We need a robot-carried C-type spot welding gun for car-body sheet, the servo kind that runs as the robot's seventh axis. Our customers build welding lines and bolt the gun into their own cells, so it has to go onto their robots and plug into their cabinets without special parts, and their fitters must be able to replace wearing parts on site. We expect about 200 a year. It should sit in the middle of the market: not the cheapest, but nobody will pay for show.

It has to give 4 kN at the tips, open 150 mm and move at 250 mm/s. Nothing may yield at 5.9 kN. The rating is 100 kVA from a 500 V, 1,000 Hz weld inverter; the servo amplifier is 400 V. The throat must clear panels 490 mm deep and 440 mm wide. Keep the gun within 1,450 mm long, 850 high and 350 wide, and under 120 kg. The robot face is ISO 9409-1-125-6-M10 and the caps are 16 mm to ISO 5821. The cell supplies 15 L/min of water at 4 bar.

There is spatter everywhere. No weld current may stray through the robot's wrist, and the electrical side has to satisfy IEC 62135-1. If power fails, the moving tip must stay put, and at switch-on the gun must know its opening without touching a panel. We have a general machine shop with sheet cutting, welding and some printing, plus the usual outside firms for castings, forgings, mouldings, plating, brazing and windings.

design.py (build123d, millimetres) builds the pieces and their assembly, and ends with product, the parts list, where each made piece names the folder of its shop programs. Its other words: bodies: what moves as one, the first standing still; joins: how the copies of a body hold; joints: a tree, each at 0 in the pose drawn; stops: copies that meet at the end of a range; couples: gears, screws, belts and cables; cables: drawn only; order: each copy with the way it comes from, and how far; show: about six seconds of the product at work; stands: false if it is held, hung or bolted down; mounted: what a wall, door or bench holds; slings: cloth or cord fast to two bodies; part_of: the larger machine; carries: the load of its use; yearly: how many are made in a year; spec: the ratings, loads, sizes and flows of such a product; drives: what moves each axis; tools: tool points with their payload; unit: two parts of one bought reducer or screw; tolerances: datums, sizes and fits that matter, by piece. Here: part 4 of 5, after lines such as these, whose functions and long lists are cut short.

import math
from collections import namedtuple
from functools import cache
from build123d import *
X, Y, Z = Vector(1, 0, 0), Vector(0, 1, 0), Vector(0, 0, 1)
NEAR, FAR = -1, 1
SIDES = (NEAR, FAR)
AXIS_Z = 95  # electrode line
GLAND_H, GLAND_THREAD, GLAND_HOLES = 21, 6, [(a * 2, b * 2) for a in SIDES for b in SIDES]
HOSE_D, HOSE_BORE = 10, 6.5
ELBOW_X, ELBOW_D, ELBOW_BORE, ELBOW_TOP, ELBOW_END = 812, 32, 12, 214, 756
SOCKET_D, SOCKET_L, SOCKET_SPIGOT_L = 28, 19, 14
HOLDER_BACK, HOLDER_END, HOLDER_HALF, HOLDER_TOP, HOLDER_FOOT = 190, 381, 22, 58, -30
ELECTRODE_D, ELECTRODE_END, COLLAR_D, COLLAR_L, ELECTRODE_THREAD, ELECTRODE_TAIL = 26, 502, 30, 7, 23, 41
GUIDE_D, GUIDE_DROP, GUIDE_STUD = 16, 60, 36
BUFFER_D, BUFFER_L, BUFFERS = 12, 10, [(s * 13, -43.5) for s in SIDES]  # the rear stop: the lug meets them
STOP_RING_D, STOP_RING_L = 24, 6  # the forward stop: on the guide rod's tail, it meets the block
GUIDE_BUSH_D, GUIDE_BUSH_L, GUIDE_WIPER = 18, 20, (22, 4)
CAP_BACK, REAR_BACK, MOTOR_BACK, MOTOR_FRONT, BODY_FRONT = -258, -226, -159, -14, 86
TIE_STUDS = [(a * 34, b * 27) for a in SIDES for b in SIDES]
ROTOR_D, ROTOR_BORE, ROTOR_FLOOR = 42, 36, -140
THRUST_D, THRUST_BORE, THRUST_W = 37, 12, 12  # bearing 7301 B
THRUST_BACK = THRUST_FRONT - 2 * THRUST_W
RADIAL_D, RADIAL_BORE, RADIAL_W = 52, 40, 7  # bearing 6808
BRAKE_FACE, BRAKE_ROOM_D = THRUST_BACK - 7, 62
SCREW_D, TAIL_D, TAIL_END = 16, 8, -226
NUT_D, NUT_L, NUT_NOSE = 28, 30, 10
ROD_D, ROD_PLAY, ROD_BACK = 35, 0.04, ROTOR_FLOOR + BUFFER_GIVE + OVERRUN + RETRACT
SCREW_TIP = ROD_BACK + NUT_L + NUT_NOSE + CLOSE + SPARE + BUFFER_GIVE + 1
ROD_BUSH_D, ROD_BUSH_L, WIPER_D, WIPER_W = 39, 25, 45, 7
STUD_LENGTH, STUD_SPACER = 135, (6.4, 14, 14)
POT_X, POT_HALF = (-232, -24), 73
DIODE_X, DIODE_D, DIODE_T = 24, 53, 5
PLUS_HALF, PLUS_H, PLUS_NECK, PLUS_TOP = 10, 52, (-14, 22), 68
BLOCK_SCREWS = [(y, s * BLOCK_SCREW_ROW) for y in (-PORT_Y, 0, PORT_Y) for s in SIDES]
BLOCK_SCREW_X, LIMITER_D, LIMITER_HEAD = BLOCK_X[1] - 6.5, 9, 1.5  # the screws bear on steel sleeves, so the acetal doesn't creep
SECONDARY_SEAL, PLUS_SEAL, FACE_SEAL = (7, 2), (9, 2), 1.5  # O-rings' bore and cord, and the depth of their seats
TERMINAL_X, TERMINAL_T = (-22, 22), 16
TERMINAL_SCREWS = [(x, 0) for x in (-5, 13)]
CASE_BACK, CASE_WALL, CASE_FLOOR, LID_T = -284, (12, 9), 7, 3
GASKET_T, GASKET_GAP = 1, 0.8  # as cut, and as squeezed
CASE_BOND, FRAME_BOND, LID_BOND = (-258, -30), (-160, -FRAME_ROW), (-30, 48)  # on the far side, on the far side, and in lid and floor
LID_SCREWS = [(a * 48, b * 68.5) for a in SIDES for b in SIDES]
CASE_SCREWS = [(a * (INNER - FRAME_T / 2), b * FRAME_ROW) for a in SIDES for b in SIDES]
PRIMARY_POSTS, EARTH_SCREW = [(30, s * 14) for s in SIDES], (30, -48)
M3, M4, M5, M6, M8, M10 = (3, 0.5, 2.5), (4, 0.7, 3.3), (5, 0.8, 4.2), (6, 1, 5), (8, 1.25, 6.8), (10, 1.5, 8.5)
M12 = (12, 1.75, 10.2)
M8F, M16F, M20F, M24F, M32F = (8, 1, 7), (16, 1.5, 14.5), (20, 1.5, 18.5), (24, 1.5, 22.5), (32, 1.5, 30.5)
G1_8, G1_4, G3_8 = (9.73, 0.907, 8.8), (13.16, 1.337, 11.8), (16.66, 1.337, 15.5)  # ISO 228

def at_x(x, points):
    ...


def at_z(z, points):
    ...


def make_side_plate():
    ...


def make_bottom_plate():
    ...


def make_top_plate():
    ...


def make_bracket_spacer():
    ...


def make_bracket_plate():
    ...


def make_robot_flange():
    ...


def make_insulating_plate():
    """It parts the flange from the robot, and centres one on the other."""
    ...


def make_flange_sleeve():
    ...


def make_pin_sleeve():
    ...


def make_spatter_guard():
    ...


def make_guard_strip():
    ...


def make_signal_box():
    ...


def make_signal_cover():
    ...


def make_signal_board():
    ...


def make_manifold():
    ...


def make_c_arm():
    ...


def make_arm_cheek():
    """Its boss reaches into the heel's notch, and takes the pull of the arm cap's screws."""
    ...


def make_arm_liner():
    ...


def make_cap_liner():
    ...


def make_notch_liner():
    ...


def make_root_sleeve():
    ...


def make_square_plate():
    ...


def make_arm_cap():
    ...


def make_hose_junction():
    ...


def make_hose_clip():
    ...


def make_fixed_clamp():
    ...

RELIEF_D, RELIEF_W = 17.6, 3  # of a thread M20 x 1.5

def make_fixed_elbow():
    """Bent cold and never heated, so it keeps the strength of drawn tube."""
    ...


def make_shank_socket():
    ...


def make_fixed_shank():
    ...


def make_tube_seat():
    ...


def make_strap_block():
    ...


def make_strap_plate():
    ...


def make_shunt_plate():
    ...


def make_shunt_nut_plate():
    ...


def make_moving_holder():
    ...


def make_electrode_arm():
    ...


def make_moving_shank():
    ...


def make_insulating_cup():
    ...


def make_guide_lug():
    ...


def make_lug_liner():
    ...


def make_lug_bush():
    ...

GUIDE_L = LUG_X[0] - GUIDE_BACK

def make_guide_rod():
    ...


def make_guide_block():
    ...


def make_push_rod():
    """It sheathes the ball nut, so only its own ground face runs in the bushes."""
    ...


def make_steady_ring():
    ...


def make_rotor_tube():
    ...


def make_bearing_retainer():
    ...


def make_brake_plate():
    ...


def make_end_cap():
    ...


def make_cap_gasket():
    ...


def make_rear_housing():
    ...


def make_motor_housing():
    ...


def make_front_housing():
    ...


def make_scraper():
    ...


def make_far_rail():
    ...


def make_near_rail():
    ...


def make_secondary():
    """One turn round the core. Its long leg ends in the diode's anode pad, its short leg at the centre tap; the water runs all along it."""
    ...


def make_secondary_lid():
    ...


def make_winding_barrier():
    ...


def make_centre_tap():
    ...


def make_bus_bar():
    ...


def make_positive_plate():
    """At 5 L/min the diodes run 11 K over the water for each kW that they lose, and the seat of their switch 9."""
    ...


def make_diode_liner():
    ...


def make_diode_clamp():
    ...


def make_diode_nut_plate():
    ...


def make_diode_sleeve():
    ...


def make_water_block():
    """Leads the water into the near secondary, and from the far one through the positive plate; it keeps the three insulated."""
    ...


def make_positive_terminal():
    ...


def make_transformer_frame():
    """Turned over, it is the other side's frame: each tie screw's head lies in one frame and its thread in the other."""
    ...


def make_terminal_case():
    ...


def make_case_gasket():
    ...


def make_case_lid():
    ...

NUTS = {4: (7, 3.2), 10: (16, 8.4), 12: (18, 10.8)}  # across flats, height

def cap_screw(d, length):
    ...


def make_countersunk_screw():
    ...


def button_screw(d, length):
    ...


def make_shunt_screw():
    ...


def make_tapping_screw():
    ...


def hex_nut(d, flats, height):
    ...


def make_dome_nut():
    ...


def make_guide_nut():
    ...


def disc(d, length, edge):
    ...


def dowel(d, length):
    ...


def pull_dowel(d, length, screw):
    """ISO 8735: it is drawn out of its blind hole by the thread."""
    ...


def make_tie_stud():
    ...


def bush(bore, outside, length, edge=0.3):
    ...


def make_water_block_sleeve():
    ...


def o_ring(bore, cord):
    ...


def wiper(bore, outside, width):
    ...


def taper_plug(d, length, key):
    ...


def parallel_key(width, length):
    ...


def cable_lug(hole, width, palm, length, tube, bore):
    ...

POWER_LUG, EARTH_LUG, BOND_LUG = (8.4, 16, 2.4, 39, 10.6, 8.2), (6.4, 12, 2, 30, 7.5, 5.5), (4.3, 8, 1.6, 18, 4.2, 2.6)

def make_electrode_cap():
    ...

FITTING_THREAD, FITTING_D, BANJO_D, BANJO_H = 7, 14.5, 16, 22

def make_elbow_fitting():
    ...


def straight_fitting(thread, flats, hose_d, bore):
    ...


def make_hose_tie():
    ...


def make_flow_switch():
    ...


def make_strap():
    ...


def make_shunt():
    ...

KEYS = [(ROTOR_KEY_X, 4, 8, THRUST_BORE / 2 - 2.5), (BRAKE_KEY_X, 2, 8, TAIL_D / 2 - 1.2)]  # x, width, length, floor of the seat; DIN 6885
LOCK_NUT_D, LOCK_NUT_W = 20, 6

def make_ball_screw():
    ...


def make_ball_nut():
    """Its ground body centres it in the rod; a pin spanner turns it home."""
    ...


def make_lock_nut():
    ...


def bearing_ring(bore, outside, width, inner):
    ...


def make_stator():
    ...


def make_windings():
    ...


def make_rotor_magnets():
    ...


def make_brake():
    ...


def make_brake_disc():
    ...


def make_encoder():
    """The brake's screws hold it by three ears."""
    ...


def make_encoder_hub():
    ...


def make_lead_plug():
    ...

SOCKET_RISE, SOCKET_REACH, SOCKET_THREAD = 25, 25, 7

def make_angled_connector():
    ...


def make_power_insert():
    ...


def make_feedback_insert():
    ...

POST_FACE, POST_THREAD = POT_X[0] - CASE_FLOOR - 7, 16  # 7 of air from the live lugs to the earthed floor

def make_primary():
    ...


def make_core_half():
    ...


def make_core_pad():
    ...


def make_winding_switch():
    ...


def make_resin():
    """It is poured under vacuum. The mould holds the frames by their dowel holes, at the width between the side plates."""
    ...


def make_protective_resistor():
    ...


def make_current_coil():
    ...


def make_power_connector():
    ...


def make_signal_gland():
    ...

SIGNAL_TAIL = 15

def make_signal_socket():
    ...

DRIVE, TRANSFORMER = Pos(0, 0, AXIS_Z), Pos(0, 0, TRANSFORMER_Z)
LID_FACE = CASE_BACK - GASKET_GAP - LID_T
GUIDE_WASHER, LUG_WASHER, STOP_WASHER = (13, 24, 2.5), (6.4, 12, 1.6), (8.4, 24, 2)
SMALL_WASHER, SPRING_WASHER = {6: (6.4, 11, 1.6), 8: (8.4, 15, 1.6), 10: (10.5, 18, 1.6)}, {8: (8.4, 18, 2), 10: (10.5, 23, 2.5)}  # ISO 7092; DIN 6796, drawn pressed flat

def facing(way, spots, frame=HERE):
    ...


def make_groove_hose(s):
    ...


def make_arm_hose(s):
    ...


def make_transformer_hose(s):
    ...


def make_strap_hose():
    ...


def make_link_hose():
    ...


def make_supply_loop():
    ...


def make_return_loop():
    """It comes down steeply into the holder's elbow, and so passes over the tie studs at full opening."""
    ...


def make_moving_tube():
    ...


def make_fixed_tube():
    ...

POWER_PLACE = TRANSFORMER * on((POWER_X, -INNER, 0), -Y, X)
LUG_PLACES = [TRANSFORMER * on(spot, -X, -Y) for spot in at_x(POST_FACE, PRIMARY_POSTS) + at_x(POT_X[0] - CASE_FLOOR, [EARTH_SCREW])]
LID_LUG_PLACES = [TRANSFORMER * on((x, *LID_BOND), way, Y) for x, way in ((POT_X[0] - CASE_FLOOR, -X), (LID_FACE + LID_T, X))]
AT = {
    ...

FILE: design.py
    "Water block sleeve": facing(X, at_x(BLOCK_SCREW_X, BLOCK_SCREWS), TRANSFORMER),
    "Water block screw": facing(X, at_x(BLOCK_SCREW_X, BLOCK_SCREWS), TRANSFORMER),
    "Positive terminal": [TRANSFORMER * Pos(0, 0, PLUS_TOP)],
    "Terminal screw": facing(Z, at_z(PLUS_TOP + TERMINAL_T - 6.5, TERMINAL_SCREWS), TRANSFORMER),
    "Case screw": facing(-X, at_x(POT_X[0] - 20, CASE_SCREWS), TRANSFORMER),
    "Power connector": [POWER_PLACE],
    "Power lug": LUG_PLACES[:2],
    "Primary screw": [place * Pos(0, 0, POWER_LUG[2]) for place in LUG_PLACES[:2]],
    "Earth lug": LUG_PLACES[2:],
    "Earth screw": [LUG_PLACES[2] * Pos(0, 0, EARTH_LUG[2])],
    "Lid lug": LID_LUG_PLACES,
    "Lid lug screw": [LID_LUG_PLACES[0] * Pos(0, 0, BOND_LUG[2])],
    "Lid stud": facing(-X, at_x(LID_FACE, [LID_BOND]), TRANSFORMER),
    "Lid nut": [LID_LUG_PLACES[1] * Pos(0, 0, BOND_LUG[2])],
    "Case gasket": [TRANSFORMER * Pos(CASE_BACK - GASKET_T, 0, 0)],
    "Case lid": [TRANSFORMER * Pos(LID_FACE, 0, 0)],
    "Lid screw": facing(-X, at_x(LID_FACE, LID_SCREWS), TRANSFORMER),
}

# A washer takes its screw's place, and the screw stands on it. Spring washers keep the diodes and the joints of the weld current pressed as they warm and cool.
UNDER = {
    "Bottom screw": "Bottom washer", "Drive screw": "Drive washer", "Pivot screw": "Pivot washer", "Flange screw": "Flange washer", "Root bolt": "Root washer",
    "Rear rail screw": "Rail washer", "Diode screw": "Spring washer", "Strap block screw": "Strap block washer", "Strap foot screw": "Strap foot washer",
    "Strap head screw": "Strap head washer", "Clamp screw": "Clamp washer",
}
WASHERS = {
    **dict.fromkeys(("Bottom washer", "Drive washer", "Pivot washer", "Flange washer"), SMALL_WASHER[8]), "Root washer": SMALL_WASHER[10], "Rail washer": SMALL_WASHER[6],
    **dict.fromkeys(("Spring washer", "Strap block washer", "Strap foot washer", "Strap head washer"), SPRING_WASHER[8]), "Clamp washer": SPRING_WASHER[10],
}
AT |= {washer: AT[screw] for screw, washer in UNDER.items()}
AT |= {screw: [place * Pos(0, 0, WASHERS[washer][2]) for place in AT[screw]] for screw, washer in UNDER.items()}

# Socket head screws, ISO 4762, class 12.9: thread and length. Those inside the actuator, and those that clamp rubber or laminate, are set with thread locker.
# The root bolts' play lets the fixed tip be set in height, and the elbow turns in its clamp to set it sideways. The arm cap's screws, at 20 kN each, then press the root
# on the cheeks' bosses, and the root nuts are tightened last. So held, the root doesn't lift under 2100 N m, without friction; 5.9 kN asks 1490.
SCREWS = {
    "Bottom screw": (8, 30), "Drive screw": (8, 30), "Transformer screw": (8, 25), "Top screw": (6, 20), "Pivot screw": (8, 40), "Flange screw": (8, 45),
    "Guard screw": (6, 20), "Box screw": (4, 12), "Cover screw": (4, 8), "Manifold screw": (6, 45), "Root bolt": (10, 180), "Arm cap screw": (8, 50),
    "Junction screw": (6, 20), "Clip screw": (4, 8), "Clamp screw": (10, 60), "Ear screw": (6, 20), "Strap block screw": (8, 35), "Strap foot screw": (8, 40),
    "Strap head screw": (8, 70), "Lower shunt screw": (8, 35), "Pinch screw": (5, 30), "Lug screw": (6, 25), "Steady screw": (6, 12),
    "Brake screw": (3, 45), "Encoder screw": (3, 10), "Motor lug screw": (4, 8), "End cap screw": (4, 30), "Housing screw": (6, 80), "Guide block screw": (6, 40),
    "Front rail screw": (8, 20), "Rear rail screw": (6, 20), "Tie screw": (6, 120), "Resistor screw": (3, 8), "Bond screw": (4, 10), "Diode screw": (8, 90),
    "Water block screw": (6, 30), "Terminal screw": (6, 20), "Case screw": (5, 30), "Primary screw": (8, 16), "Earth screw": (6, 8), "Frame lug screw": (6, 12),
    "Lid lug screw": (4, 8), "Lid screw": (4, 12),
}
SHUNT_SCREW = (8, 45)  # hexagon heads: a spanner reaches them under the arm, so the shunt is changed with the arm in place
BUTTON_SCREWS = {"Scraper screw": (4, 8), "Lid stud": (4, 10), "Stop screw": (8, 16)}
DOWELS = {"Pivot dowel": (8, 36), "Flange dowel": (8, 40), "Clamp dowel": (8, 50)}
O_RINGS = {"Elbow O-ring": (20, 2), "Socket O-ring": (17, 2), "Electrode O-ring": (13, 1.5), "Rear O-ring": (73, 1.5), "Front O-ring": (63, 1.5),
           "Secondary O-ring": SECONDARY_SEAL, "Water block O-ring": PLUS_SEAL}

if __name__ == "__main__":
    assembly = Compound(children=[
        *[place * make_side_plate() for place in AT["Side plate"]],  # Side plate
        *[place * make_bottom_plate() for place in AT["Bottom plate"]],  # Bottom plate
        *[place * make_top_plate() for place in AT["Top plate"]],  # Top plate
        *[place * make_bracket_spacer() for place in AT["Bracket spacer"]],  # Bracket spacer
        *[place * make_bracket_plate() for place in AT["Bracket plate"]],  # Bracket plate
        *[place * make_robot_flange() for place in AT["Robot flange"]],  # Robot flange
        *[place * make_insulating_plate() for place in AT["Insulating plate"]],  # Insulating plate
        *[place * make_flange_sleeve() for place in AT["Flange sleeve"]],  # Flange sleeve
        *[place * make_pin_sleeve() for place in AT["Pin sleeve"]],  # Pin sleeve
        *[place * make_spatter_guard() for place in AT["Spatter guard"]],  # Spatter guard
        *[place * make_guard_strip() for place in AT["Guard strip"]],  # Guard strip
        *[place * cap_screw(*SCREWS["Bottom screw"]) for place in AT["Bottom screw"]],  # Bottom screw
        *[place * bush(*WASHERS["Bottom washer"], 0.1) for place in AT["Bottom washer"]],  # Bottom washer
        *[place * cap_screw(*SCREWS["Drive screw"]) for place in AT["Drive screw"]],  # Drive screw
        *[place * bush(*WASHERS["Drive washer"], 0.1) for place in AT["Drive washer"]],  # Drive washer
        *[place * cap_screw(*SCREWS["Transformer screw"]) for place in AT["Transformer screw"]],  # Transformer screw

        *[place * pull_dowel(6, 24, M4) for place in AT["Frame dowel"]],  # Frame dowel
        *[place * cap_screw(*SCREWS["Top screw"]) for place in AT["Top screw"]],  # Top screw
        *[place * cap_screw(*SCREWS["Pivot screw"]) for place in AT["Pivot screw"]],  # Pivot screw
        *[place * bush(*WASHERS["Pivot washer"], 0.1) for place in AT["Pivot washer"]],  # Pivot washer
        *[place * dowel(*DOWELS["Pivot dowel"]) for place in AT["Pivot dowel"]],  # Pivot dowel
        *[place * cap_screw(*SCREWS["Flange screw"]) for place in AT["Flange screw"]],  # Flange screw
        *[place * bush(*WASHERS["Flange washer"], 0.1) for place in AT["Flange washer"]],  # Flange washer
        *[place * dowel(*DOWELS["Flange dowel"]) for place in AT["Flange dowel"]],  # Flange dowel
        *[place * cap_screw(*SCREWS["Guard screw"]) for place in AT["Guard screw"]],  # Guard screw
        *[place * make_signal_box() for place in AT["Signal box"]],  # Signal box
        *[place * make_signal_cover() for place in AT["Signal cover"]],  # Signal cover
        *[place * make_signal_board() for place in AT["Signal board"]],  # Signal board
        *[place * make_signal_socket() for place in AT["Signal socket"]],  # Signal socket
        *[place * hex_nut(16, 19, 3) for place in AT["Signal socket nut"]],  # Signal socket nut
        *[place * make_signal_gland() for place in AT["Signal gland"]],  # Signal gland
        *[place * cap_screw(*SCREWS["Box screw"]) for place in AT["Box screw"]],  # Box screw
        *[place * cap_screw(*SCREWS["Cover screw"]) for place in AT["Cover screw"]],  # Cover screw
        *[place * make_tapping_screw() for place in AT["Signal board screw"]],  # Signal board screw
        *[place * make_manifold() for place in AT["Manifold"]],  # Manifold
        *[place * cap_screw(*SCREWS["Manifold screw"]) for place in AT["Manifold screw"]],  # Manifold screw
        *[place * taper_plug(G1_4[0], 10, 7) for place in AT["Manifold plug"]],  # Manifold plug
        *[place * straight_fitting(G3_8[0], 19, 12, 10) for place in AT["Main fitting"]],  # Main fitting
        *[place * make_flow_switch() for place in AT["Flow switch"]],  # Flow switch
        *[place * make_elbow_fitting() for place in AT["Manifold elbow"]],  # Manifold elbow
        *[place * make_elbow_fitting() for place in AT["Junction elbow"]],  # Junction elbow
        *[place * make_elbow_fitting() for place in AT["Strap block elbow"]],  # Strap block elbow
        *[place * make_elbow_fitting() for place in AT["Bus bar elbow"]],  # Bus bar elbow
        *[place * make_elbow_fitting() for place in AT["Water block elbow"]],  # Water block elbow
        *[place * make_elbow_fitting() for place in AT["Holder elbow"]],  # Holder elbow
        *[place * straight_fitting(G1_8[0], 14, HOSE_D, HOSE_BORE) for place in AT["Junction fitting"]],  # Junction fitting
        *[place * straight_fitting(G1_8[0], 14, HOSE_D, HOSE_BORE) for place in AT["Clamp fitting"]],  # Clamp fitting
        *[place * make_groove_hose(NEAR) for place in AT["Near groove hose"]],  # Near groove hose
        *[place * make_groove_hose(FAR) for place in AT["Far groove hose"]],  # Far groove hose
        *[place * make_arm_hose(NEAR) for place in AT["Arm supply hose"]],  # Arm supply hose
        *[place * make_arm_hose(FAR) for place in AT["Arm return hose"]],  # Arm return hose
        *[place * make_transformer_hose(NEAR) for place in AT["Transformer supply hose"]],  # Transformer supply hose
        *[place * make_transformer_hose(FAR) for place in AT["Transformer return hose"]],  # Transformer return hose
        *[place * make_strap_hose() for place in AT["Strap block hose"]],  # Strap block hose
        *[place * make_link_hose() for place in AT["Link hose"]],  # Link hose
        *[place * make_supply_loop() for place in AT["Supply loop"]],  # Supply loop
        *[place * make_return_loop() for place in AT["Return loop"]],  # Return loop
        *[place * make_hose_tie() for place in AT["Hose tie"]],  # Hose tie
        *[place * make_c_arm() for place in AT["C-arm"]],  # C-arm
        *[place * make_arm_liner() for place in AT["Arm liner"]],  # Arm liner
        *[place * make_notch_liner() for place in AT["Notch liner"]],  # Notch liner
        *[place * make_arm_cheek() for place in AT["Arm cheek"]],  # Arm cheek
        *[place * pull_dowel(8, 28, M5) for place in AT["Root dowel"]],  # Root dowel
        *[place * make_root_sleeve() for place in AT["Root sleeve"]],  # Root sleeve
        *[place * make_square_plate() for place in AT["Square plate"]],  # Square plate
        *[place * cap_screw(*SCREWS["Root bolt"]) for place in AT["Root bolt"]],  # Root bolt
        *[place * bush(*WASHERS["Root washer"], 0.1) for place in AT["Root washer"]],  # Root washer
        *[place * hex_nut(10, *NUTS[10]) for place in AT["Root nut"]],  # Root nut
        *[place * make_cap_liner() for place in AT["Cap liner"]],  # Cap liner
        *[place * make_arm_cap() for place in AT["Arm cap"]],  # Arm cap
        *[place * cap_screw(*SCREWS["Arm cap screw"]) for place in AT["Arm cap screw"]],  # Arm cap screw
        *[place * make_hose_junction() for place in AT["Hose junction"]],  # Hose junction
        *[place * cap_screw(*SCREWS["Junction screw"]) for place in AT["Junction screw"]],  # Junction screw
        *[place * make_hose_clip() for place in AT["Hose clip"]],  # Hose clip
        *[place * cap_screw(*SCREWS["Clip screw"]) for place in AT["Clip screw"]],  # Clip screw
        *[place * make_fixed_clamp() for place in AT["Fixed clamp"]],  # Fixed clamp
        *[place * cap_screw(*SCREWS["Clamp screw"]) for place in AT["Clamp screw"]],  # Clamp screw
        *[place * bush(*WASHERS["Clamp washer"], 0.1) for place in AT["Clamp washer"]],  # Clamp washer
        *[place * dowel(*DOWELS["Clamp dowel"]) for place in AT["Clamp dowel"]],  # Clamp dowel
        *[place * cap_screw(*SCREWS["Ear screw"]) for place in AT["Ear screw"]],  # Ear screw
        *[place * taper_plug(M8F[0], 8, 4) for place in AT["Clamp plug"]],  # Clamp plug
        *[place * make_fixed_elbow() for place in AT["Fixed elbow"]],  # Fixed elbow
        *[place * o_ring(*O_RINGS["Elbow O-ring"]) for place in AT["Elbow O-ring"]],  # Elbow O-ring
        *[place * make_shank_socket() for place in AT["Shank socket"]],  # Shank socket
        *[place * o_ring(*O_RINGS["Socket O-ring"]) for place in AT["Socket O-ring"]],  # Socket O-ring
        *[place * make_fixed_shank() for place in AT["Fixed shank"]],  # Fixed shank
        *[place * make_electrode_cap() for place in AT["Electrode cap"]],  # Electrode cap
        *[place * make_tube_seat() for place in AT["Tube seat"]],  # Tube seat
        *[place * make_fixed_tube() for place in AT["Fixed inner tube"]],  # Fixed inner tube
        *[place * make_strap_block() for place in AT["Strap block"]],  # Strap block
        *[place * cap_screw(*SCREWS["Strap block screw"]) for place in AT["Strap block screw"]],  # Strap block screw
        *[place * bush(*WASHERS["Strap block washer"], 0.1) for place in AT["Strap block washer"]],  # Strap block washer
        *[place * make_strap() for place in AT["Strap"]],  # Strap
        *[place * make_strap_plate() for place in AT["Strap plate"]],  # Strap plate
        *[place * cap_screw(*SCREWS["Strap foot screw"]) for place in AT["Strap foot screw"]],  # Strap foot screw
        *[place * bush(*WASHERS["Strap foot washer"], 0.1) for place in AT["Strap foot washer"]],  # Strap foot washer
        *[place * cap_screw(*SCREWS["Strap head screw"]) for place in AT["Strap head screw"]],  # Strap head screw
        *[place * bush(*WASHERS["Strap head washer"], 0.1) for place in AT["Strap head washer"]],  # Strap head washer
        *[place * make_shunt() for place in AT["Shunt"]],  # Shunt
        *[place * make_shunt_plate() for place in AT["Shunt plate"]],  # Shunt plate
        *[place * make_shunt_nut_plate() for place in AT["Shunt nut plate"]],  # Shunt nut plate
        *[place * make_shunt_screw() for place in AT["Upper shunt screw"]],  # Upper shunt screw
        *[place * cap_screw(*SCREWS["Lower shunt screw"]) for place in AT["Lower shunt screw"]],  # Lower shunt screw
        *[place * make_moving_holder() for place in AT["Moving holder"]],  # Moving holder
        *[place * make_insulating_cup() for place in AT["Insulating cup"]],  # Insulating cup
        *[place * cap_screw(*SCREWS["Pinch screw"]) for place in AT["Pinch screw"]],  # Pinch screw
        *[place * taper_plug(M8F[0], 8, 4) for place in AT["Holder plug"]],  # Holder plug
        *[place * make_electrode_arm() for place in AT["Electrode arm"]],  # Electrode arm
        *[place * o_ring(*O_RINGS["Electrode O-ring"]) for place in AT["Electrode O-ring"]],  # Electrode O-ring
        *[place * make_moving_shank() for place in AT["Moving shank"]],  # Moving shank
        *[place * make_moving_tube() for place in AT["Moving inner tube"]],  # Moving inner tube
        *[place * make_lug_liner() for place in AT["Lug liner"]],  # Lug liner
        *[place * make_guide_lug() for place in AT["Guide lug"]],  # Guide lug
        *[place * make_lug_bush() for place in AT["Lug bush"]],  # Lug bush
        *[place * bush(*LUG_WASHER, 0.05) for place in AT["Lug washer"]],  # Lug washer
        *[place * cap_screw(*SCREWS["Lug screw"]) for place in AT["Lug screw"]],  # Lug screw
        *[place * make_guide_rod() for place in AT["Guide rod"]],  # Guide rod
        *[place * bush(*GUIDE_WASHER, 0.05) for place in AT["Guide washer"]],  # Guide washer
        *[place * make_guide_nut() for place in AT["Guide nut"]],  # Guide nut
        *[place * bush(GUIDE_D - 0.5, STOP_RING_D, STOP_RING_L) for place in AT["Stop ring"]],  # Stop ring
        *[place * bush(*STOP_WASHER, 0.05) for place in AT["Stop washer"]],  # Stop washer
        *[place * button_screw(*BUTTON_SCREWS["Stop screw"]) for place in AT["Stop screw"]],  # Stop screw
        *[place * make_push_rod() for place in AT["Push rod"]],  # Push rod
        *[place * make_ball_nut() for place in AT["Ball nut"]],  # Ball nut
        *[place * make_end_cap() for place in AT["End cap"]],  # End cap
        *[place * make_rear_housing() for place in AT["Rear housing"]],  # Rear housing
        *[place * make_motor_housing() for place in AT["Motor housing"]],  # Motor housing
        *[place * make_front_housing() for place in AT["Front housing"]],  # Front housing
        *[place * make_near_rail() for place in AT["Near rail"]],  # Near rail
        *[place * make_far_rail() for place in AT["Far rail"]],  # Far rail
        *[place * make_guide_block() for place in AT["Guide block"]],  # Guide block
        *[place * make_rotor_tube() for place in AT["Rotor tube"]],  # Rotor tube
        *[place * make_ball_screw() for place in AT["Ball screw"]],  # Ball screw
        *[place * bearing_ring(THRUST_BORE, THRUST_D, THRUST_W, True) for place in AT["Thrust bearing inner ring"]],  # Thrust bearing inner ring
        *[place * bearing_ring(THRUST_BORE, THRUST_D, THRUST_W, False) for place in AT["Thrust bearing outer ring"]],  # Thrust bearing outer ring
        *[place * bearing_ring(RADIAL_BORE, RADIAL_D, RADIAL_W, True) for place in AT["Rotor bearing inner ring"]],  # Rotor bearing inner ring
        *[place * bearing_ring(RADIAL_BORE, RADIAL_D, RADIAL_W, False) for place in AT["Rotor bearing outer ring"]],  # Rotor bearing outer ring
        *[place * make_bearing_retainer() for place in AT["Bearing retainer"]],  # Bearing retainer
        *[place * make_countersunk_screw() for place in AT["Retainer screw"]],  # Retainer screw
        *[place * make_lock_nut() for place in AT["Lock nut"]],  # Lock nut
        *[place * parallel_key(*KEYS[0][1:3]) for place in AT["Rotor key"]],  # Rotor key
        *[place * parallel_key(*KEYS[1][1:3]) for place in AT["Brake key"]],  # Brake key
        *[place * disc(BUFFER_D, BUFFER_L, 0.5) for place in AT["Buffer"]],  # Buffer
        *[place * make_steady_ring() for place in AT["Steady ring"]],  # Steady ring
        *[place * cap_screw(*SCREWS["Steady screw"]) for place in AT["Steady screw"]],  # Steady screw
        *[place * make_stator() for place in AT["Stator"]],  # Stator
        *[place * make_windings() for place in AT["Stator windings"]],  # Stator windings
        *[place * make_rotor_magnets() for place in AT["Rotor magnets"]],  # Rotor magnets
        *[place * make_brake_plate() for place in AT["Brake plate"]],  # Brake plate
        *[place * make_brake() for place in AT["Brake"]],  # Brake
        *[place * make_brake_disc() for place in AT["Brake disc"]],  # Brake disc
        *[place * cap_screw(*SCREWS["Brake screw"]) for place in AT["Brake screw"]],  # Brake screw
        *[place * make_encoder() for place in AT["Encoder"]],  # Encoder
        *[place * make_encoder_hub() for place in AT["Encoder hub"]],  # Encoder hub
        *[place * cap_screw(*SCREWS["Encoder screw"]) for place in AT["Encoder screw"]],  # Encoder screw
        *[place * make_lead_plug() for place in AT["Brake plug"]],  # Brake plug
        *[place * make_lead_plug() for place in AT["Encoder plug"]],  # Encoder plug
        *[place * cable_lug(*BOND_LUG) for place in AT["Motor lug"]],  # Motor lug
        *[place * cap_screw(*SCREWS["Motor lug screw"]) for place in AT["Motor lug screw"]],  # Motor lug screw
        *[place * make_cap_gasket() for place in AT["Cap gasket"]],  # Cap gasket
        *[place * cap_screw(*SCREWS["End cap screw"]) for place in AT["End cap screw"]],  # End cap screw
        *[place * cap_screw(*SCREWS["Housing screw"]) for place in AT["Housing screw"]],  # Housing screw
        *[place * o_ring(*O_RINGS["Rear O-ring"]) for place in AT["Rear O-ring"]],  # Rear O-ring
        *[place * o_ring(*O_RINGS["Front O-ring"]) for place in AT["Front O-ring"]],  # Front O-ring
        *[place * make_tie_stud() for place in AT["Tie stud"]],  # Tie stud
        *[place * bush(*STUD_SPACER) for place in AT["Stud spacer"]],  # Stud spacer
        *[place * make_dome_nut() for place in AT["Dome nut"]],  # Dome nut
        *[place * bush(ROD_D, ROD_BUSH_D, ROD_BUSH_L) for place in AT["Rod bush"]],  # Rod bush
        *[place * taper_plug(G1_8[0], FITTING_THREAD, 5) for place in AT["Breather"]],  # Breather
        *[place * wiper(ROD_D, WIPER_D, WIPER_W) for place in AT["Rod wiper"]],  # Rod wiper
        *[place * make_scraper() for place in AT["Scraper"]],  # Scraper
        *[place * button_screw(*BUTTON_SCREWS["Scraper screw"]) for place in AT["Scraper screw"]],  # Scraper screw
        *[place * bush(GUIDE_D, GUIDE_BUSH_D, GUIDE_BUSH_L) for place in AT["Guide bush"]],  # Guide bush
        *[place * wiper(GUIDE_D, *GUIDE_WIPER) for place in AT["Guide wiper"]],  # Guide wiper
        *[place * cap_screw(*SCREWS["Guide block screw"]) for place in AT["Guide block screw"]],  # Guide block screw
        *[place * cap_screw(*SCREWS["Front rail screw"]) for place in AT["Front rail screw"]],  # Front rail screw
        *[place * cap_screw(*SCREWS["Rear rail screw"]) for place in AT["Rear rail screw"]],  # Rear rail screw
        *[place * bush(*WASHERS["Rail washer"], 0.1) for place in AT["Rail washer"]],  # Rail washer
        *[place * make_angled_connector() for place in AT["Motor power inlet"]],  # Motor power inlet
        *[place * make_angled_connector() for place in AT["Feedback socket"]],  # Feedback socket
        *[place * make_power_insert() for place in AT["Power insert"]],  # Power insert
        *[place * make_feedback_insert() for place in AT["Feedback insert"]],  # Feedback insert
        *[place * make_primary() for place in AT["Primary winding"]],  # Primary winding
        *[place * make_centre_tap() for place in AT["Centre tap"]],  # Centre tap
        *[place * make_bus_bar() for place in AT["Bus bar"]],  # Bus bar
        *[place * make_resin() for place in AT["Potting resin"]],  # Potting resin
        *[place * make_positive_plate() for place in AT["Positive plate"]],  # Positive plate
        *[place * make_water_block() for place in AT["Water block"]],  # Water block
        *[place * make_terminal_case() for place in AT["Terminal case"]],  # Terminal case
        *[place * make_secondary() for place in AT["Secondary"]],  # Secondary
        *[place * make_secondary_lid() for place in AT["Secondary lid"]],  # Secondary lid
        *[place * make_winding_barrier() for place in AT["Winding barrier"]],  # Winding barrier
        *[place * make_core_half() for place in AT["Core half"]],  # Core half
        *[place * make_core_pad() for place in AT["Core pad"]],  # Core pad
        *[place * make_transformer_frame() for place in AT["Transformer frame"]],  # Transformer frame
        *[place * cap_screw(*SCREWS["Tie screw"]) for place in AT["Tie screw"]],  # Tie screw
        *[place * make_protective_resistor() for place in AT["Protective resistor"]],  # Protective resistor
        *[place * cap_screw(*SCREWS["Resistor screw"]) for place in AT["Resistor screw"]],  # Resistor screw
        *[place * cable_lug(*BOND_LUG) for place in AT["Bond lug"]],  # Bond lug
        *[place * cap_screw(*SCREWS["Bond screw"]) for place in AT["Bond screw"]],  # Bond screw
        *[place * cable_lug(*EARTH_LUG) for place in AT["Frame lug"]],  # Frame lug
        *[place * cap_screw(*SCREWS["Frame lug screw"]) for place in AT["Frame lug screw"]],  # Frame lug screw
        *[place * make_winding_switch() for place in AT["Winding switch"]],  # Winding switch
        *[place * disc(DIODE_D, DIODE_T, 0.5) for place in AT["Diode"]],  # Diode
        *[place * disc(9, 5, 1) for place in AT["Diode switch"]],  # Diode switch
        *[place * make_current_coil() for place in AT["Current coil"]],  # Current coil
        *[place * taper_plug(M8F[0], 8, 4) for place in AT["Rectifier plug"]],  # Rectifier plug
        *[place * make_diode_sleeve() for place in AT["Diode sleeve"]],  # Diode sleeve
        *[place * make_diode_liner() for place in AT["Diode liner"]],  # Diode liner
        *[place * make_diode_clamp() for place in AT["Diode clamp"]],  # Diode clamp
        *[place * make_diode_nut_plate() for place in AT["Diode nut plate"]],  # Diode nut plate
        *[place * bush(*WASHERS["Spring washer"], 0.1) for place in AT["Spring washer"]],  # Spring washer
        *[place * cap_screw(*SCREWS["Diode screw"]) for place in AT["Diode screw"]],  # Diode screw
        *[place * o_ring(*O_RINGS["Secondary O-ring"]) for place in AT["Secondary O-ring"]],  # Secondary O-ring
        *[place * o_ring(*O_RINGS["Water block O-ring"]) for place in AT["Water block O-ring"]],  # Water block O-ring
        *[place * taper_plug(M8F[0], 8, 4) for place in AT["Water block plug"]],  # Water block plug
        *[place * make_water_block_sleeve() for place in AT["Water block sleeve"]],  # Water block sleeve
        *[place * cap_screw(*SCREWS["Water block screw"]) for place in AT["Water block screw"]],  # Water block screw
        *[place * make_positive_terminal() for place in AT["Positive terminal"]],  # Positive terminal
        *[place * cap_screw(*SCREWS["Terminal screw"]) for place in AT["Terminal screw"]],  # Terminal screw
        *[place * cap_screw(*SCREWS["Case screw"]) for place in AT["Case screw"]],  # Case screw
        *[place * make_power_connector() for place in AT["Power connector"]],  # Power connector
        *[place * cable_lug(*POWER_LUG) for place in AT["Power lug"]],  # Power lug
        *[place * cap_screw(*SCREWS["Primary screw"]) for place in AT["Primary screw"]],  # Primary screw
        *[place * cable_lug(*EARTH_LUG) for place in AT["Earth lug"]],  # Earth lug
        *[place * cap_screw(*SCREWS["Earth screw"]) for place in AT["Earth screw"]],  # Earth screw
        *[place * cable_lug(*BOND_LUG) for place in AT["Lid lug"]],  # Lid lug
        *[place * cap_screw(*SCREWS["Lid lug screw"]) for place in AT["Lid lug screw"]],  # Lid lug screw
        *[place * button_screw(*BUTTON_SCREWS["Lid stud"]) for place in AT["Lid stud"]],  # Lid stud
        *[place * hex_nut(4, *NUTS[4]) for place in AT["Lid nut"]],  # Lid nut
        *[place * make_case_gasket() for place in AT["Case gasket"]],  # Case gasket
        *[place * make_case_lid() for place in AT["Case lid"]],  # Case lid
        *[place * cap_screw(*SCREWS["Lid screw"]) for place in AT["Lid screw"]],  # Lid screw
    ])


# ======================================================================== Product

def every(*names):
    return [f"{name}-{k + 1}" for name in names for k in range(len(AT[name]))]


def side(s, name):
    """The copies of a piece that lie on one side of the gun; a name that ends in a number is one copy."""
    copies = every(name)
    return copies[:len(copies) // 2] if s == NEAR else copies[len(copies) // 2:]


def made(material, finish, *names, **more):
    return {name: {"folder": name.lower().replace(" ", "_").replace("-", "_"), "material": material, "finish": finish, **more} for name in names}


def bought(sold_as, material, finish, grams, *names, **more):
    return {name: {"bought": sold_as, "material": material, "finish": finish, "grams": grams, **more} for name in names}


def thread(male, size, start, end):
    return {"male": male, "d": size[0], "pitch": size[1], "from": list(start), "to": list(end)}


def stem(size, length):
    return [thread(True, size, (0, 0, 0), (0, 0, -length))]


PALE, BLACK, OLIVE = "#c6c8ce anodised aluminium", "#1b1a1c anodised aluminium", "#8f917f zinc steel"
YELLOW, WHITE, AMBER = "#f0dc28 plastic", "#ecebe4 plastic", "#d9a21c plastic"
HOSE, PUSH_IN = "polyurethane water hose 10 x 6.5, 10 bar", "brass, nickel plated"
BALL_SCREW = f"ball screw and threaded nut 16 x 5, thread {SCREW_TIP - ROTOR_FLOOR} long, 13.5 kN"  # its ends and its nut are ground to order
MOTOR = "frameless servo motor 70 x 72, bore 42, 5 N m, 14 N m peak, 3000 rpm, 400 V, with thermistor"
BRAKE = "spring-applied brake 1 N m, 24 V, bore 8, 56 x 29, with socket"
ENCODER = "absolute encoder 37 x 18, bore 8, inductive, 19 bits a turn and 4096 turns by gears, 5 V, serial, with socket"
THRUST, RADIAL = "angular contact ball bearing 7301 B, 12 x 37 x 12", "ball bearing 6808 2Z, 40 x 52 x 7"
ANGLED = "angled connector M17, 7 pins with earth, M16 x 1.5 stem, 630 V 14 A"
FEEDBACK = "angled connector M17, 12 pins, M16 x 1.5 stem, 60 V 3 A"
SIGNAL = "panel socket M12 A, 8 poles, M16 x 1.5 stem, 30 V 2 A"

PIECES = {
    **made("aluminium 7075-T6", PALE, "Side plate", "Bracket plate", "Bracket spacer", "Robot flange", "Guide lug"),
    **made("aluminium 6061-T6", PALE, "C-arm", "Bottom plate", "Top plate", "Guard strip", "Arm cheek", "Arm cap", "Near rail", "Far rail", "Guide block", "Transformer frame"),
    **made("aluminium 6061-T6", BLACK, "End cap", "Rear housing", "Motor housing", "Front housing"),
    **made("aluminium 6061-T6", "#dcdde2 paint", "Terminal case", "Case lid"),
    **made("mild steel S235", OLIVE, "Square plate", "Diode clamp", "Diode nut plate", "Strap plate", "Shunt plate", "Shunt nut plate"),
    **made("steel C45", "blackened steel", "Bearing retainer", "Rotor tube"),
    **made("steel C45", "chrome", "Push rod"),
    **made("hardened shaft steel", "chrome", "Guide rod"),
    **made("steel DC01", "phosphated steel", "Brake plate"),
    **made("stainless steel 304", "stainless steel", "Signal cover", "Hose clip"),
    **made("brass C360", "brass", "Fixed clamp", "Manifold", "Tube seat", "Moving holder"),
    **made("brass C360", "nickel", "Hose junction"),
    **made("brass C260", "brass", "Scraper"),
    **made("phosphor bronze", "bronze", "Steady ring"),
    **made("copper", "copper", "Fixed elbow", "Shank socket", "Fixed shank", "Electrode arm", "Moving shank"),
    **made("copper", "copper", "Strap block"),
    **made("copper", "silver", "Secondary", "Secondary lid", "Centre tap", "Bus bar", "Positive plate", "Positive terminal"),
    **made("phenolic laminate", "#b5601e plastic", "Lug liner", "Lug bush", "Insulating cup", "Diode liner", "Diode sleeve", "Root sleeve", "Winding barrier"),
    **made("phenolic laminate", "black plastic", "Arm liner", "Cap liner", "Notch liner"),
    **made("acetal (POM)", "black plastic", "Water block"),
    **made("rubber NBR", "black rubber", "Spatter guard", "Case gasket", "Cap gasket"),
    **made("ABS", "black plastic", "Signal box"),
    **made("FR4", "green", "Signal board", "Insulating plate", "Flange sleeve", "Pin sleeve"),
    **{name: {"bought": f"ISO4762 M{d}x{length}", "finish": "yellow zinc steel" if name == "Housing screw" else "zinc steel"} for name, (d, length) in SCREWS.items()},
    **{name: {"bought": f"ISO2338 {d}x{length}", "finish": "blackened steel"} for name, (d, length) in DOWELS.items()},
    **{name: {"bought": f"ORING {bore}x{cord}", "material": "rubber NBR"} for name, (bore, cord) in O_RINGS.items()},
    **{name: {"bought": f"ISO7380 M{d}x{length}", "finish": "zinc steel"} for name, (d, length) in BUTTON_SCREWS.items()},
    "Retainer screw": {"bought": "ISO10642 M4x12"},
    "Signal board screw": {"bought": "TAPPING 2.9x9.5"},
    "Root nut": {"bought": "ISO4032 M10"},
    "Lid nut": {"bought": "ISO4032 M4"},
    "Lug washer": {"bought": "ISO7089 M6"},
    "Guide washer": {"bought": "ISO7089 M12", "finish": "brass"},
    "Guide nut": {"bought": "ISO7040 M12", "finish": "brass"},
    "Dome nut": {"bought": "DIN1587 M6", "finish": "brass"},
    "Tie stud": {"bought": f"ROD M6x{STUD_LENGTH}"},
    **bought("small washer ISO 7092, 6.4 x 11 x 1.6, steel", "mild steel S235", "zinc steel", 0.8, "Rail washer"),
    **bought("small washer ISO 7092, 8.4 x 15 x 1.6, steel", "mild steel S235", "zinc steel", 1.5, "Bottom washer", "Drive washer", "Pivot washer", "Flange washer"),
    **bought("small washer ISO 7092, 10.5 x 18 x 1.6, steel", "mild steel S235", "zinc steel", 2.1, "Root washer"),
    **bought("large washer ISO 7093, 8.4 x 24 x 2, 300 HV", "steel C45", "zinc steel", 6.2, "Stop washer"),
    **bought("conical spring washer DIN 6796, 8.4 x 18 x 2, 9 kN", "spring steel", "blackened steel", 3.1, "Spring washer", "Strap block washer", "Strap foot washer", "Strap head washer"),
    **bought("conical spring washer DIN 6796, 10.5 x 23 x 2.5, 14 kN", "spring steel", "blackened steel", 6.4, "Clamp washer"),
    **bought("hexagon screw with captive conical washer DIN 6900-5, M{}x{}, 8.8".format(*SHUNT_SCREW), "steel C45", "zinc steel", 27, "Upper shunt screw",
             threads=stem(M8, SHUNT_SCREW[1] - SPRING_WASHER[8][2])),
    **bought("spacer sleeve 6.4 x 14 x 14, steel", "mild steel S235", "blackened steel", 13, "Stud spacer"),
    **bought("headed compression limiter for M6, for a hole of 9, 17.5 long, stainless", "stainless steel 303", "stainless steel", 4.7, "Water block sleeve"),
    **bought("pull dowel pin ISO 8735, 6 m6 x 24, M4 inside", "bearing steel 100Cr6", "blackened steel", 4.7, "Frame dowel"),
    **bought("pull dowel pin ISO 8735, 8 m6 x 28, M5 inside", "bearing steel 100Cr6", "blackened steel", 9.8, "Root dowel"),
    **bought("flush breather plug G1/8, sintered bronze", "sintered bronze", "bronze", 3.5, "Breather", threads=stem(G1_8, FITTING_THREAD)),
    **bought("brass cable gland M16 x 1.5, seal for 4 cables of 3 mm, IP68", "brass", "nickel", 26, "Signal gland", threads=stem(M16F, GLAND_THREAD)),
    **bought("electrode cap ISO 5821 F1, 16 x 22, CuCrZr", "copper", "copper", 26, "Electrode cap"),
    **bought("taper screw plug DIN906 M8x1, brass, hexagon socket 4", "brass", "brass", 2.7, "Clamp plug", "Holder plug", "Rectifier plug", "Water block plug", threads=stem(M8F, 8)),
    **bought("taper screw plug DIN906 R1/4, brass, hexagon socket 7", "brass", "brass", 10, "Manifold plug", threads=stem(G1_4, 10)),
    **bought("push-in banjo elbow G1/8, 10 mm tube, swivelling, 10 bar", PUSH_IN, "nickel", 40, "Manifold elbow", "Junction elbow", "Strap block elbow", "Bus bar elbow",
             "Water block elbow", "Holder elbow", threads=stem(G1_8, FITTING_THREAD)),
    **bought("push-in water fitting G1/8, 10 mm tube, straight, 10 bar", PUSH_IN, "nickel", 22, "Junction fitting", "Clamp fitting", threads=stem(G1_8, FITTING_THREAD)),
    **bought("push-in water fitting G3/8, 12 mm tube, straight, 10 bar", "brass", "brass", 34, "Main fitting", threads=stem(G3_8, FITTING_THREAD)),
    **bought("water flow switch G1/4, 24 V, opens under 10 L/min", PUSH_IN, "nickel", 140, "Flow switch", threads=stem(G1_4, 9)),
    **bought(HOSE, "TPU", YELLOW, 60, "Near groove hose", "Far groove hose", tube=HOSE_D),
    **bought(HOSE, "TPU", YELLOW, 17, "Arm supply hose", "Arm return hose", tube=HOSE_D),
    **bought(HOSE, "TPU", YELLOW, 36, "Supply loop", tube=HOSE_D),
    **bought(HOSE, "TPU", WHITE, 17, "Transformer supply hose", "Strap block hose", "Link hose", "Return loop", tube=HOSE_D),
    **bought(HOSE, "TPU", AMBER, 15, "Transformer return hose", tube=HOSE_D),
    **bought("nylon cable tie 2.5 x 100", "pa66", WHITE, 0.2, "Hose tie"),
    **bought("PTFE water tube 5 x 4, one end flared", "PTFE", "white plastic", 5, "Fixed inner tube", "Moving inner tube", flexible=True),
    **bought("laminated copper strap 50 x 20, leaves 0.2, press-welded ends", "copper", "#8a7452 tin", 1550, "Strap"),
    **bought("laminated copper shunt 44 x 16, leaves 0.1, press-welded ends", "copper", "#8a6448 copper", 1650, "Shunt", flexible=True),
    **bought(BALL_SCREW, "bearing steel 100Cr6", "steel", 385, "Ball screw",
             threads=[thread(False, M6, (SCREW_TIP, 0, 0), (SCREW_TIP - 13, 0, 0)), thread(True, (12, 1), (BRAKE_FACE, 0, 0), (THRUST_BACK + 1, 0, 0)),
                      thread(False, M3, (TAIL_END, 0, 0), (TAIL_END + 8, 0, 0))]),
    **bought(BALL_SCREW, "bearing steel 100Cr6", "steel", 115, "Ball nut", threads=[thread(True, M24F, (0, 0, NUT_L), (0, 0, NUT_L + NUT_NOSE))]),
    **bought("bearing lock nut M12x1, 20 x 6", "steel C45", "blackened steel", 8, "Lock nut", threads=[thread(False, (12, 1), (0, 0, 0), (0, 0, LOCK_NUT_W))]),
    **bought(THRUST, "bearing steel 100Cr6", "steel", 20, "Thrust bearing inner ring"),
    **bought(THRUST, "bearing steel 100Cr6", "steel", 45, "Thrust bearing outer ring"),
    **bought(RADIAL, "bearing steel 100Cr6", "steel", 13, "Rotor bearing inner ring"),
    **bought(RADIAL, "bearing steel 100Cr6", "steel", 20, "Rotor bearing outer ring"),
    **bought(MOTOR, "electrical steel M270-35A", "dark grey steel", 790, "Stator"),
    **bought(MOTOR, "copper", "copper", 330, "Stator windings"),
    **bought(MOTOR, "neodymium magnets on a steel ring", "nickel", 300, "Rotor magnets"),
    **bought(BRAKE, "mild steel S235", "zinc steel", 305, "Brake"),
    **bought(BRAKE, "steel hub, aluminium disc with linings", "black linings", 25, "Brake disc"),
    **bought(ENCODER, "aluminium 6061-T6", "aluminium", 33, "Encoder"),
    **bought(ENCODER, "stainless steel 303", "stainless steel", 10, "Encoder hub"),
    **bought("keyed miniature plug, 2 poles, 7 x 4 x 10, 50 V 3 A", "pa66", WHITE, 0.4, "Brake plug"),
    **bought("keyed miniature plug, 6 poles, 7 x 4 x 10, 50 V 1 A", "pa66", WHITE, 0.4, "Encoder plug"),
    **bought("parallel key DIN6885 A 4 x 4 x 8, steel C45", "steel C45", "steel", 0.9, "Rotor key"),
    **bought("parallel key DIN6885 A 2 x 2 x 8, steel C45", "steel C45", "steel", 0.2, "Brake key"),
    **bought("polyurethane buffer 12 x 10, 90 Shore A", "TPU", "black rubber", 1.4, "Buffer"),
    **bought("polyurethane buffer ring 24 x 15.5 x 6, 90 Shore A", "TPU", "black rubber", 1.8, "Stop ring"),
    **bought("wrapped composite bush 35 x 39 x 25", "mild steel strip with sintered bronze and PTFE lining", "tin-plated steel", 44, "Rod bush"),
    **bought("wrapped composite bush 16 x 18 x 20", "mild steel strip with sintered bronze and PTFE lining", "tin-plated steel", 8, "Guide bush"),
    **bought("rod wiper 35 x 45 x 7", "rubber NBR", "black rubber", 4, "Rod wiper"),
    **bought("rod wiper 16 x 22 x 4", "rubber NBR", "black rubber", 1, "Guide wiper"),
    **bought(ANGLED, "zinc", "nickel", 55, "Motor power inlet", threads=stem(M16F, SOCKET_THREAD)),
    **bought(ANGLED, "pa66", "#4a1410 plastic", 3, "Power insert"),
    **bought(FEEDBACK, "zinc", "nickel", 55, "Feedback socket", threads=stem(M16F, SOCKET_THREAD)),
    **bought(FEEDBACK, "pa66", "#4a1410 plastic", 3, "Feedback insert"),
    **bought("primary winding, 3 discs of enamelled copper strip wrapped in aramid, class H, 4 kV test, 50 turns, 500 V 200 A, 1000 Hz", "copper", "#a8521e copper", 3800, "Primary winding",
             threads=[thread(False, M8, spot, Vector(spot) + X * POST_THREAD) for spot in at_x(POST_FACE, PRIMARY_POSTS)]),
    **bought("cut strip core half, 13 x 88, window 38.5 x 38, 0.1 strip", "electrical steel M270-35A", "dark grey steel", 1120, "Core half"),
    **bought("silicone sponge pad 80 x 100 x 3", "silicone", "grey rubber", 8, "Core pad"),
    **bought("epoxy potting resin, mineral filled", "epoxy resin", "#1560b0 plastic", 2980, "Potting resin"),
    **bought("welding diode, disc 53 x 5, 400 V, 10.5 kA", "copper", "nickel", 95, "Diode"),
    **bought("thermal switch probe 140 C, opens when hot, 24 V 1 A, with M12 plug", "pa66", "black plastic", 25, "Winding switch"),
    **bought("thermal switch button 100 C, opens when hot, 24 V 1 A", "pa66", "#a01818 plastic", 2, "Diode switch"),
    **bought("current measuring coil, 150 mV/kA", "pa66", "#a01818 plastic", 18, "Current coil"),
    **bought("power connector, 2 poles and earth, M32 x 1.5 stem, 690 V 200 A", PUSH_IN, "nickel", 210, "Power connector", threads=stem(M32F, CASE_WALL[0])),
    **bought("bare ring terminal 35 mm2, M8", "copper, tinned", "tin", 11.1, "Power lug"),
    **bought("bare ring terminal 16 mm2, M6", "copper, tinned", "tin", 4.9, "Earth lug", "Frame lug"),
    **bought("bare ring terminal 2.5 mm2, M4", "copper, tinned", "tin", 1.2, "Bond lug", "Lid lug", "Motor lug"),
    **bought("wirewound resistor 1 kOhm, 25 W, in an aluminium case, 2.5 kV test", "aluminium 6061-T6", PALE, 14, "Protective resistor"),
    **bought(SIGNAL, PUSH_IN, "nickel", 21, "Signal socket", threads=stem(M16F, SIGNAL_TAIL)),
    **bought(SIGNAL, PUSH_IN, "nickel", 2.8, "Signal socket nut", threads=[thread(False, M16F, (0, 0, 0), (0, 0, 3))]),
}
PIECES["Moving holder"]["threads"] = [thread(False, M20F, (HOLDER_END, 0, 0), (HOLDER_END - ELECTRODE_THREAD - 2, 0, 0))]
PIECES["Motor housing"]["threads"] = [thread(False, M6, spot, Vector(spot) - X * 15) for spot in at_x(MOTOR_FRONT, TIE_STUDS)]
PIECES["Electrode arm"]["threads"] = [thread(True, M20F, (0, 0, -RELIEF_W), (0, 0, -ELECTRODE_THREAD))]
PIECES["Shank socket"]["threads"] = [thread(True, M20F, (0, 0, -RELIEF_W), (0, 0, -SOCKET_SPIGOT_L))]
PIECES["Fixed elbow"]["threads"] = [thread(False, M20F, (ELBOW_END + RELIEF_W + 1, 0, AXIS_Z), (ELBOW_END + SOCKET_SPIGOT_L + 1, 0, AXIS_Z))]
PIECES["Guide rod"]["threads"] = [thread(True, M12, (0, 0, 3), (0, 0, GUIDE_STUD)), thread(False, M8, (0, 0, -GUIDE_L), (0, 0, 16 - GUIDE_L))]

SLIDE = every("Moving holder", "Insulating cup", "Pinch screw", "Holder plug", "Holder elbow", "Electrode arm", "Electrode O-ring", "Moving shank", "Moving inner tube",
              "Lug liner", "Guide lug", "Lug bush", "Lug washer", "Lug screw", "Guide rod", "Guide washer", "Guide nut", "Stop ring", "Stop washer", "Stop screw",
              "Push rod", "Ball nut", "Shunt plate", "Lower shunt screw") + ["Electrode cap-2", "Tube seat-2"]
ROTOR = every("Rotor tube", "Rotor magnets", "Ball screw", "Thrust bearing inner ring", "Rotor bearing inner ring", "Lock nut", "Rotor key", "Brake key", "Brake disc",
              "Steady ring", "Steady screw", "Encoder hub", "Encoder screw")

HOSE_ENDS = {
    "Near groove hose": ("Junction fitting-1", "Clamp fitting-1"), "Far groove hose": ("Junction fitting-2", "Clamp fitting-2"),
    "Arm supply hose": ("Manifold elbow-1", "Junction elbow-1"), "Arm return hose": ("Manifold elbow-4", "Junction elbow-2"),
    "Transformer supply hose": ("Manifold elbow-3", "Water block elbow-1"), "Transformer return hose": ("Manifold elbow-6", "Water block elbow-2"),
    "Strap block hose": ("Manifold elbow-5", "Strap block elbow-2"), "Link hose": ("Strap block elbow-1", "Bus bar elbow-1"),
    "Supply loop": ("Manifold elbow-2",), "Return loop": ("Bus bar elbow-2",),
}


def joined(how, *pairs):
    """Pairs of names; one without a number stands for all its copies."""
    return [[a, b, how] for first, second in pairs for a in (every(first) if first in AT else [first]) for b in (every(second) if second in AT else [second])]

JOINS = [
    *[[copy, f"{host}-{k + 1}", "press"] for name, host in (("Frame dowel", "Side plate"), ("Root dowel", "Side plate"), ("Pivot dowel", "Side plate"), ("Flange dowel", "Bracket plate"))
      for k, s in enumerate(SIDES) for copy in side(s, name)],
    *joined("press", ("Clamp dowel", "Fixed clamp"), ("Tube seat-1", "Fixed clamp"), ("Tube seat-2", "Moving holder"), ("Fixed inner tube", "Tube seat-1"),
            ("Moving inner tube", "Tube seat-2"), ("Rod bush", "Front housing"), ("Rod wiper", "Front housing"), ("Guide bush", "Guide block"), ("Guide wiper", "Guide block"),
            ("Rotor bearing inner ring", "Rotor tube"), ("Power insert", "Motor power inlet"), ("Feedback insert", "Feedback socket"), ("Buffer", "Guide block"),
            ("Stop ring", "Guide rod"), ("Brake plug", "Brake"), ("Encoder plug", "Encoder"), ("Water block sleeve", "Water block")),
    # Self-holding tapers, which the tip force seats and a spanner twists free
    *joined("press", ("Fixed shank", "Shank socket"), ("Electrode cap-1", "Fixed shank"), ("Moving shank", "Electrode arm"), ("Electrode cap-2", "Moving shank")),
    *joined("press", *[(name, end) for name, ends in HOSE_ENDS.items() for end in ends]),
    *joined("clamp", ("Fixed elbow", "Fixed clamp"), ("Insulating cup", "Moving holder")),
    *joined("tie", ("Hose tie-1", "Arm supply hose"), ("Hose tie-2", "Supply loop"), ("Hose tie-3", "Supply loop")),
    # One vacuum braze, in a fixture that sets the pads' ends in one plane; then a leak test at 6 bar
    *joined("braze", ("Secondary lid-1", "Secondary-1"), ("Secondary lid-2", "Secondary-2"), ("Secondary", "Centre tap"), ("Bus bar", "Centre tap")),
    *joined("glue", ("Cap liner", "Arm cap"), ("Notch liner", "C-arm"), ("Insulating cup", "Push rod"), ("Stator", "Motor housing"), ("Rotor magnets", "Rotor tube"),
            ("Diode switch", "Positive plate"), ("Current coil", "Positive plate"), ("Winding barrier-1", "Secondary-1"), ("Winding barrier-2", "Secondary-2"),
            ("Winding barrier-3", "Secondary lid-1"), ("Winding barrier-4", "Secondary lid-2")),
    # Thread locker, as the motor's torque would undo this thread
    *joined("glue", ("Ball nut", "Push rod")),
    # So that they can't be left out; the robot's screws then clamp them
    *joined("glue", ("Insulating plate", "Robot flange"), ("Flange sleeve", "Robot flange"), ("Pin sleeve", "Robot flange")),
    # Cast into the resin, but for the terminal case, which is bedded on it in sealant
    *joined("glue", *[("Potting resin", name) for name in ("Primary winding", "Secondary", "Core half", "Transformer frame", "Winding switch", "Bus bar", "Terminal case")]),
]


def put(way, travel, *names):
    """One step for each name; a name with a number is one copy, one with @ a group."""
    return [{"put": every(name) if name in AT else [name], "from": list(way), "travel": travel} for name in names]


def put_side(s, travel, *names):
    return [{"put": side(s, name), "from": list(s * Y), "travel": travel} for name in names]


def put_sides(travel, *names):
    return [step for name in names for s in SIDES for step in put_side(s, travel, name)]


def with_washers(*screws):
    return [name for screw in screws for name in (UNDER.get(screw), screw) if name]


def screw_in(*screws):
    """Each copy goes in along its own axis, after its washer."""
    steps = []
    for name in with_washers(*screws):
        ways = {}
        for copy, place in zip(every(name), AT[name]):
            ways.setdefault(tuple(round(v, 5) + 0 for v in place.z_axis.direction), []).append(copy)
        steps += [{"put": copies, "from": list(way), "travel": SCREWS[name][1] + 2 if name in SCREWS else 16} for way, copies in ways.items()]
    return steps


def unit(way, travel, *copies):
    return [{"put": list(copies), "from": list(way), "travel": travel}]


def laid(how, *names):
    return [{"put": every(name), "in_place": how} for name in names]


def group(name, first, *steps):
    return [{"group": name, "steps": [{"put": [first]}, *[step for some in steps for step in some]]}]


GROUPS = [
    *group("turns", "Centre tap-1", put_sides(10, "Secondary", "Secondary lid"), put(-Z, 10, "Bus bar")),
    *group("rectifier", "Positive plate-1", screw_in("Rectifier plug"), put(Z, 20, "Current coil", "Diode switch"), put_sides(8, "Diode")),
    *group("water block", "Water block-1", put(X, 26, "Water block sleeve"), screw_in("Water block plug", "Water block elbow"), put(-X, 5, "Secondary O-ring", "Water block O-ring")),
    *group("lid", "Case lid-1", screw_in("Lid stud"), put(X, 10, "Lid lug-2", "Lid nut")),
    # The water block draws the positive plate flush with the two pads before the diodes are clamped.
    *group("transformer", "@turns", put(-X, 175, "Winding barrier"), put(-X, 175, "Primary winding"), put(-Y, 45, "Core half-1", "Core half-2"), put(Y, 45, "Core half-3", "Core half-4"),
           put_sides(20, "Core pad", "Transformer frame"), screw_in("Tie screw"), laid("poured", "Potting resin"), put(Z, 60, "Winding switch"), put(-Z, 10, "Protective resistor"),
           screw_in("Resistor screw", "Bond lug", "Bond screw"), put(X, 100, "@rectifier"), put(X, 15, "@water block"), screw_in("Water block screw"),
           put(-Y, 65, "Diode sleeve"), put_sides(10, "Diode liner"), put(Y, 15, "Diode nut plate"), put(-Y, 15, "Diode clamp"), screw_in("Diode screw"),
           put(Z, 20, "Positive terminal"), screw_in("Terminal screw", "Bus bar elbow"), put(-X, 30, "Terminal case"), screw_in("Case screw", "Frame lug", "Frame lug screw"),
           put(-Y, 25, "Power connector"), put(-X, 50, "Power lug", "Earth lug", "Lid lug-1"), screw_in("Primary screw", "Earth screw", "Lid lug screw"),
           put(-X, 10, "Case gasket", "@lid"), screw_in("Lid screw")),
    *group("rotor", "Rotor tube-1", put(X, 95, "Rotor magnets")),
    {"group": "spindle", "steps": [{"put": ["Ball screw-1", "Ball nut-1"]}, *put(Y, 6, "Rotor key", "Brake key"), *put(X, 10, "Steady ring"), *screw_in("Steady screw"),
                                   *put(X, 125, "Push rod"), *put(-X, 215, "@rotor")]},
    *group("stator", "Motor housing-1", unit(-X, 140, "Stator-1", "Stator windings-1"), unit(-Z, 12, "Motor power inlet-1", "Power insert-1"),
           unit(-Z, 12, "Feedback socket-1", "Feedback insert-1")),
    *group("nose", "Front housing-1", put(X, 70, "Rod bush-1", "Rod bush-2", "Rod wiper", "Scraper"), screw_in("Scraper screw", "Breather"), put(-X, 8, "Front O-ring")),
    *group("end cap", "End cap-1", put(X, 6, "Cap gasket")),
    *group("guide", "Guide block-1", put(-X, 25, "Guide bush-1"), put(X, 30, "Guide bush-2", "Guide wiper", "Buffer")),
    *group("water tube", "Tube seat-2", put(-X, 360, "Moving inner tube")),
    *group("electrode", "Electrode arm-1", put(-X, 8, "Electrode O-ring"), put(X, 25, "Moving shank", "Electrode cap-2")),
    *group("holder", "Moving holder-1", screw_in("Holder plug", "Holder elbow"), put(X, 150, "@water tube"), put(X, 255, "@electrode"), put(-Z, 12, "Lug liner", "Guide lug", "Lug bush", "Lug washer"),
           screw_in("Lug screw"), put(-X, 40, "Guide rod"), put(X, 30, "Guide washer", "Guide nut")),
    # The leads for brake, encoder and earth hang from the two connectors. They are pushed through the cable ways as the stator goes on, and plugged in from behind.
    *group("drive", "Rear housing-1", *[unit(X, 30, f"Thrust bearing inner ring-{k}", f"Thrust bearing outer ring-{k}") for k in (1, 2)], put(X, 10, "Bearing retainer"),
           screw_in("Retainer screw"), put(X, 10, "Rear O-ring"), put(X, 80, "@spindle"), put(-X, 55, "Lock nut"), put(X, 380, "@stator"), screw_in("Housing screw"),
           unit(X, 240, "Rotor bearing inner ring-1", "Rotor bearing outer ring-1"), put(-X, 55, "Brake plate"), unit(-X, 50, "Brake-1", "Brake disc-1"),
           unit(-X, 15, "Encoder-1", "Encoder hub-1"), screw_in("Brake screw", "Encoder screw", "Brake plug", "Encoder plug", "Motor lug", "Motor lug screw"),
           put(-X, 20, "@end cap"), screw_in("End cap screw"), put(X, 240, "@nose"),
           put(X, STUD_LENGTH, "Tie stud"), put(X, 25, "Stud spacer"), screw_in("Dome nut"), put(-Z, 10, "@guide"), screw_in("Guide block screw"), put(-Y, 10, "Near rail"), put(Y, 10, "Far rail"),
           screw_in("Front rail screw", "Rear rail screw"), put(X, 35, "Insulating cup"), put(X, 190, "@holder"), screw_in("Pinch screw"), put(-X, 18, "Stop ring", "Stop washer", "Stop screw")),
    *group("socket", "Shank socket-1", put(X, 15, "Socket O-ring")),
    *group("elbow", "Fixed elbow-1", put(-X, 20, "@socket")),
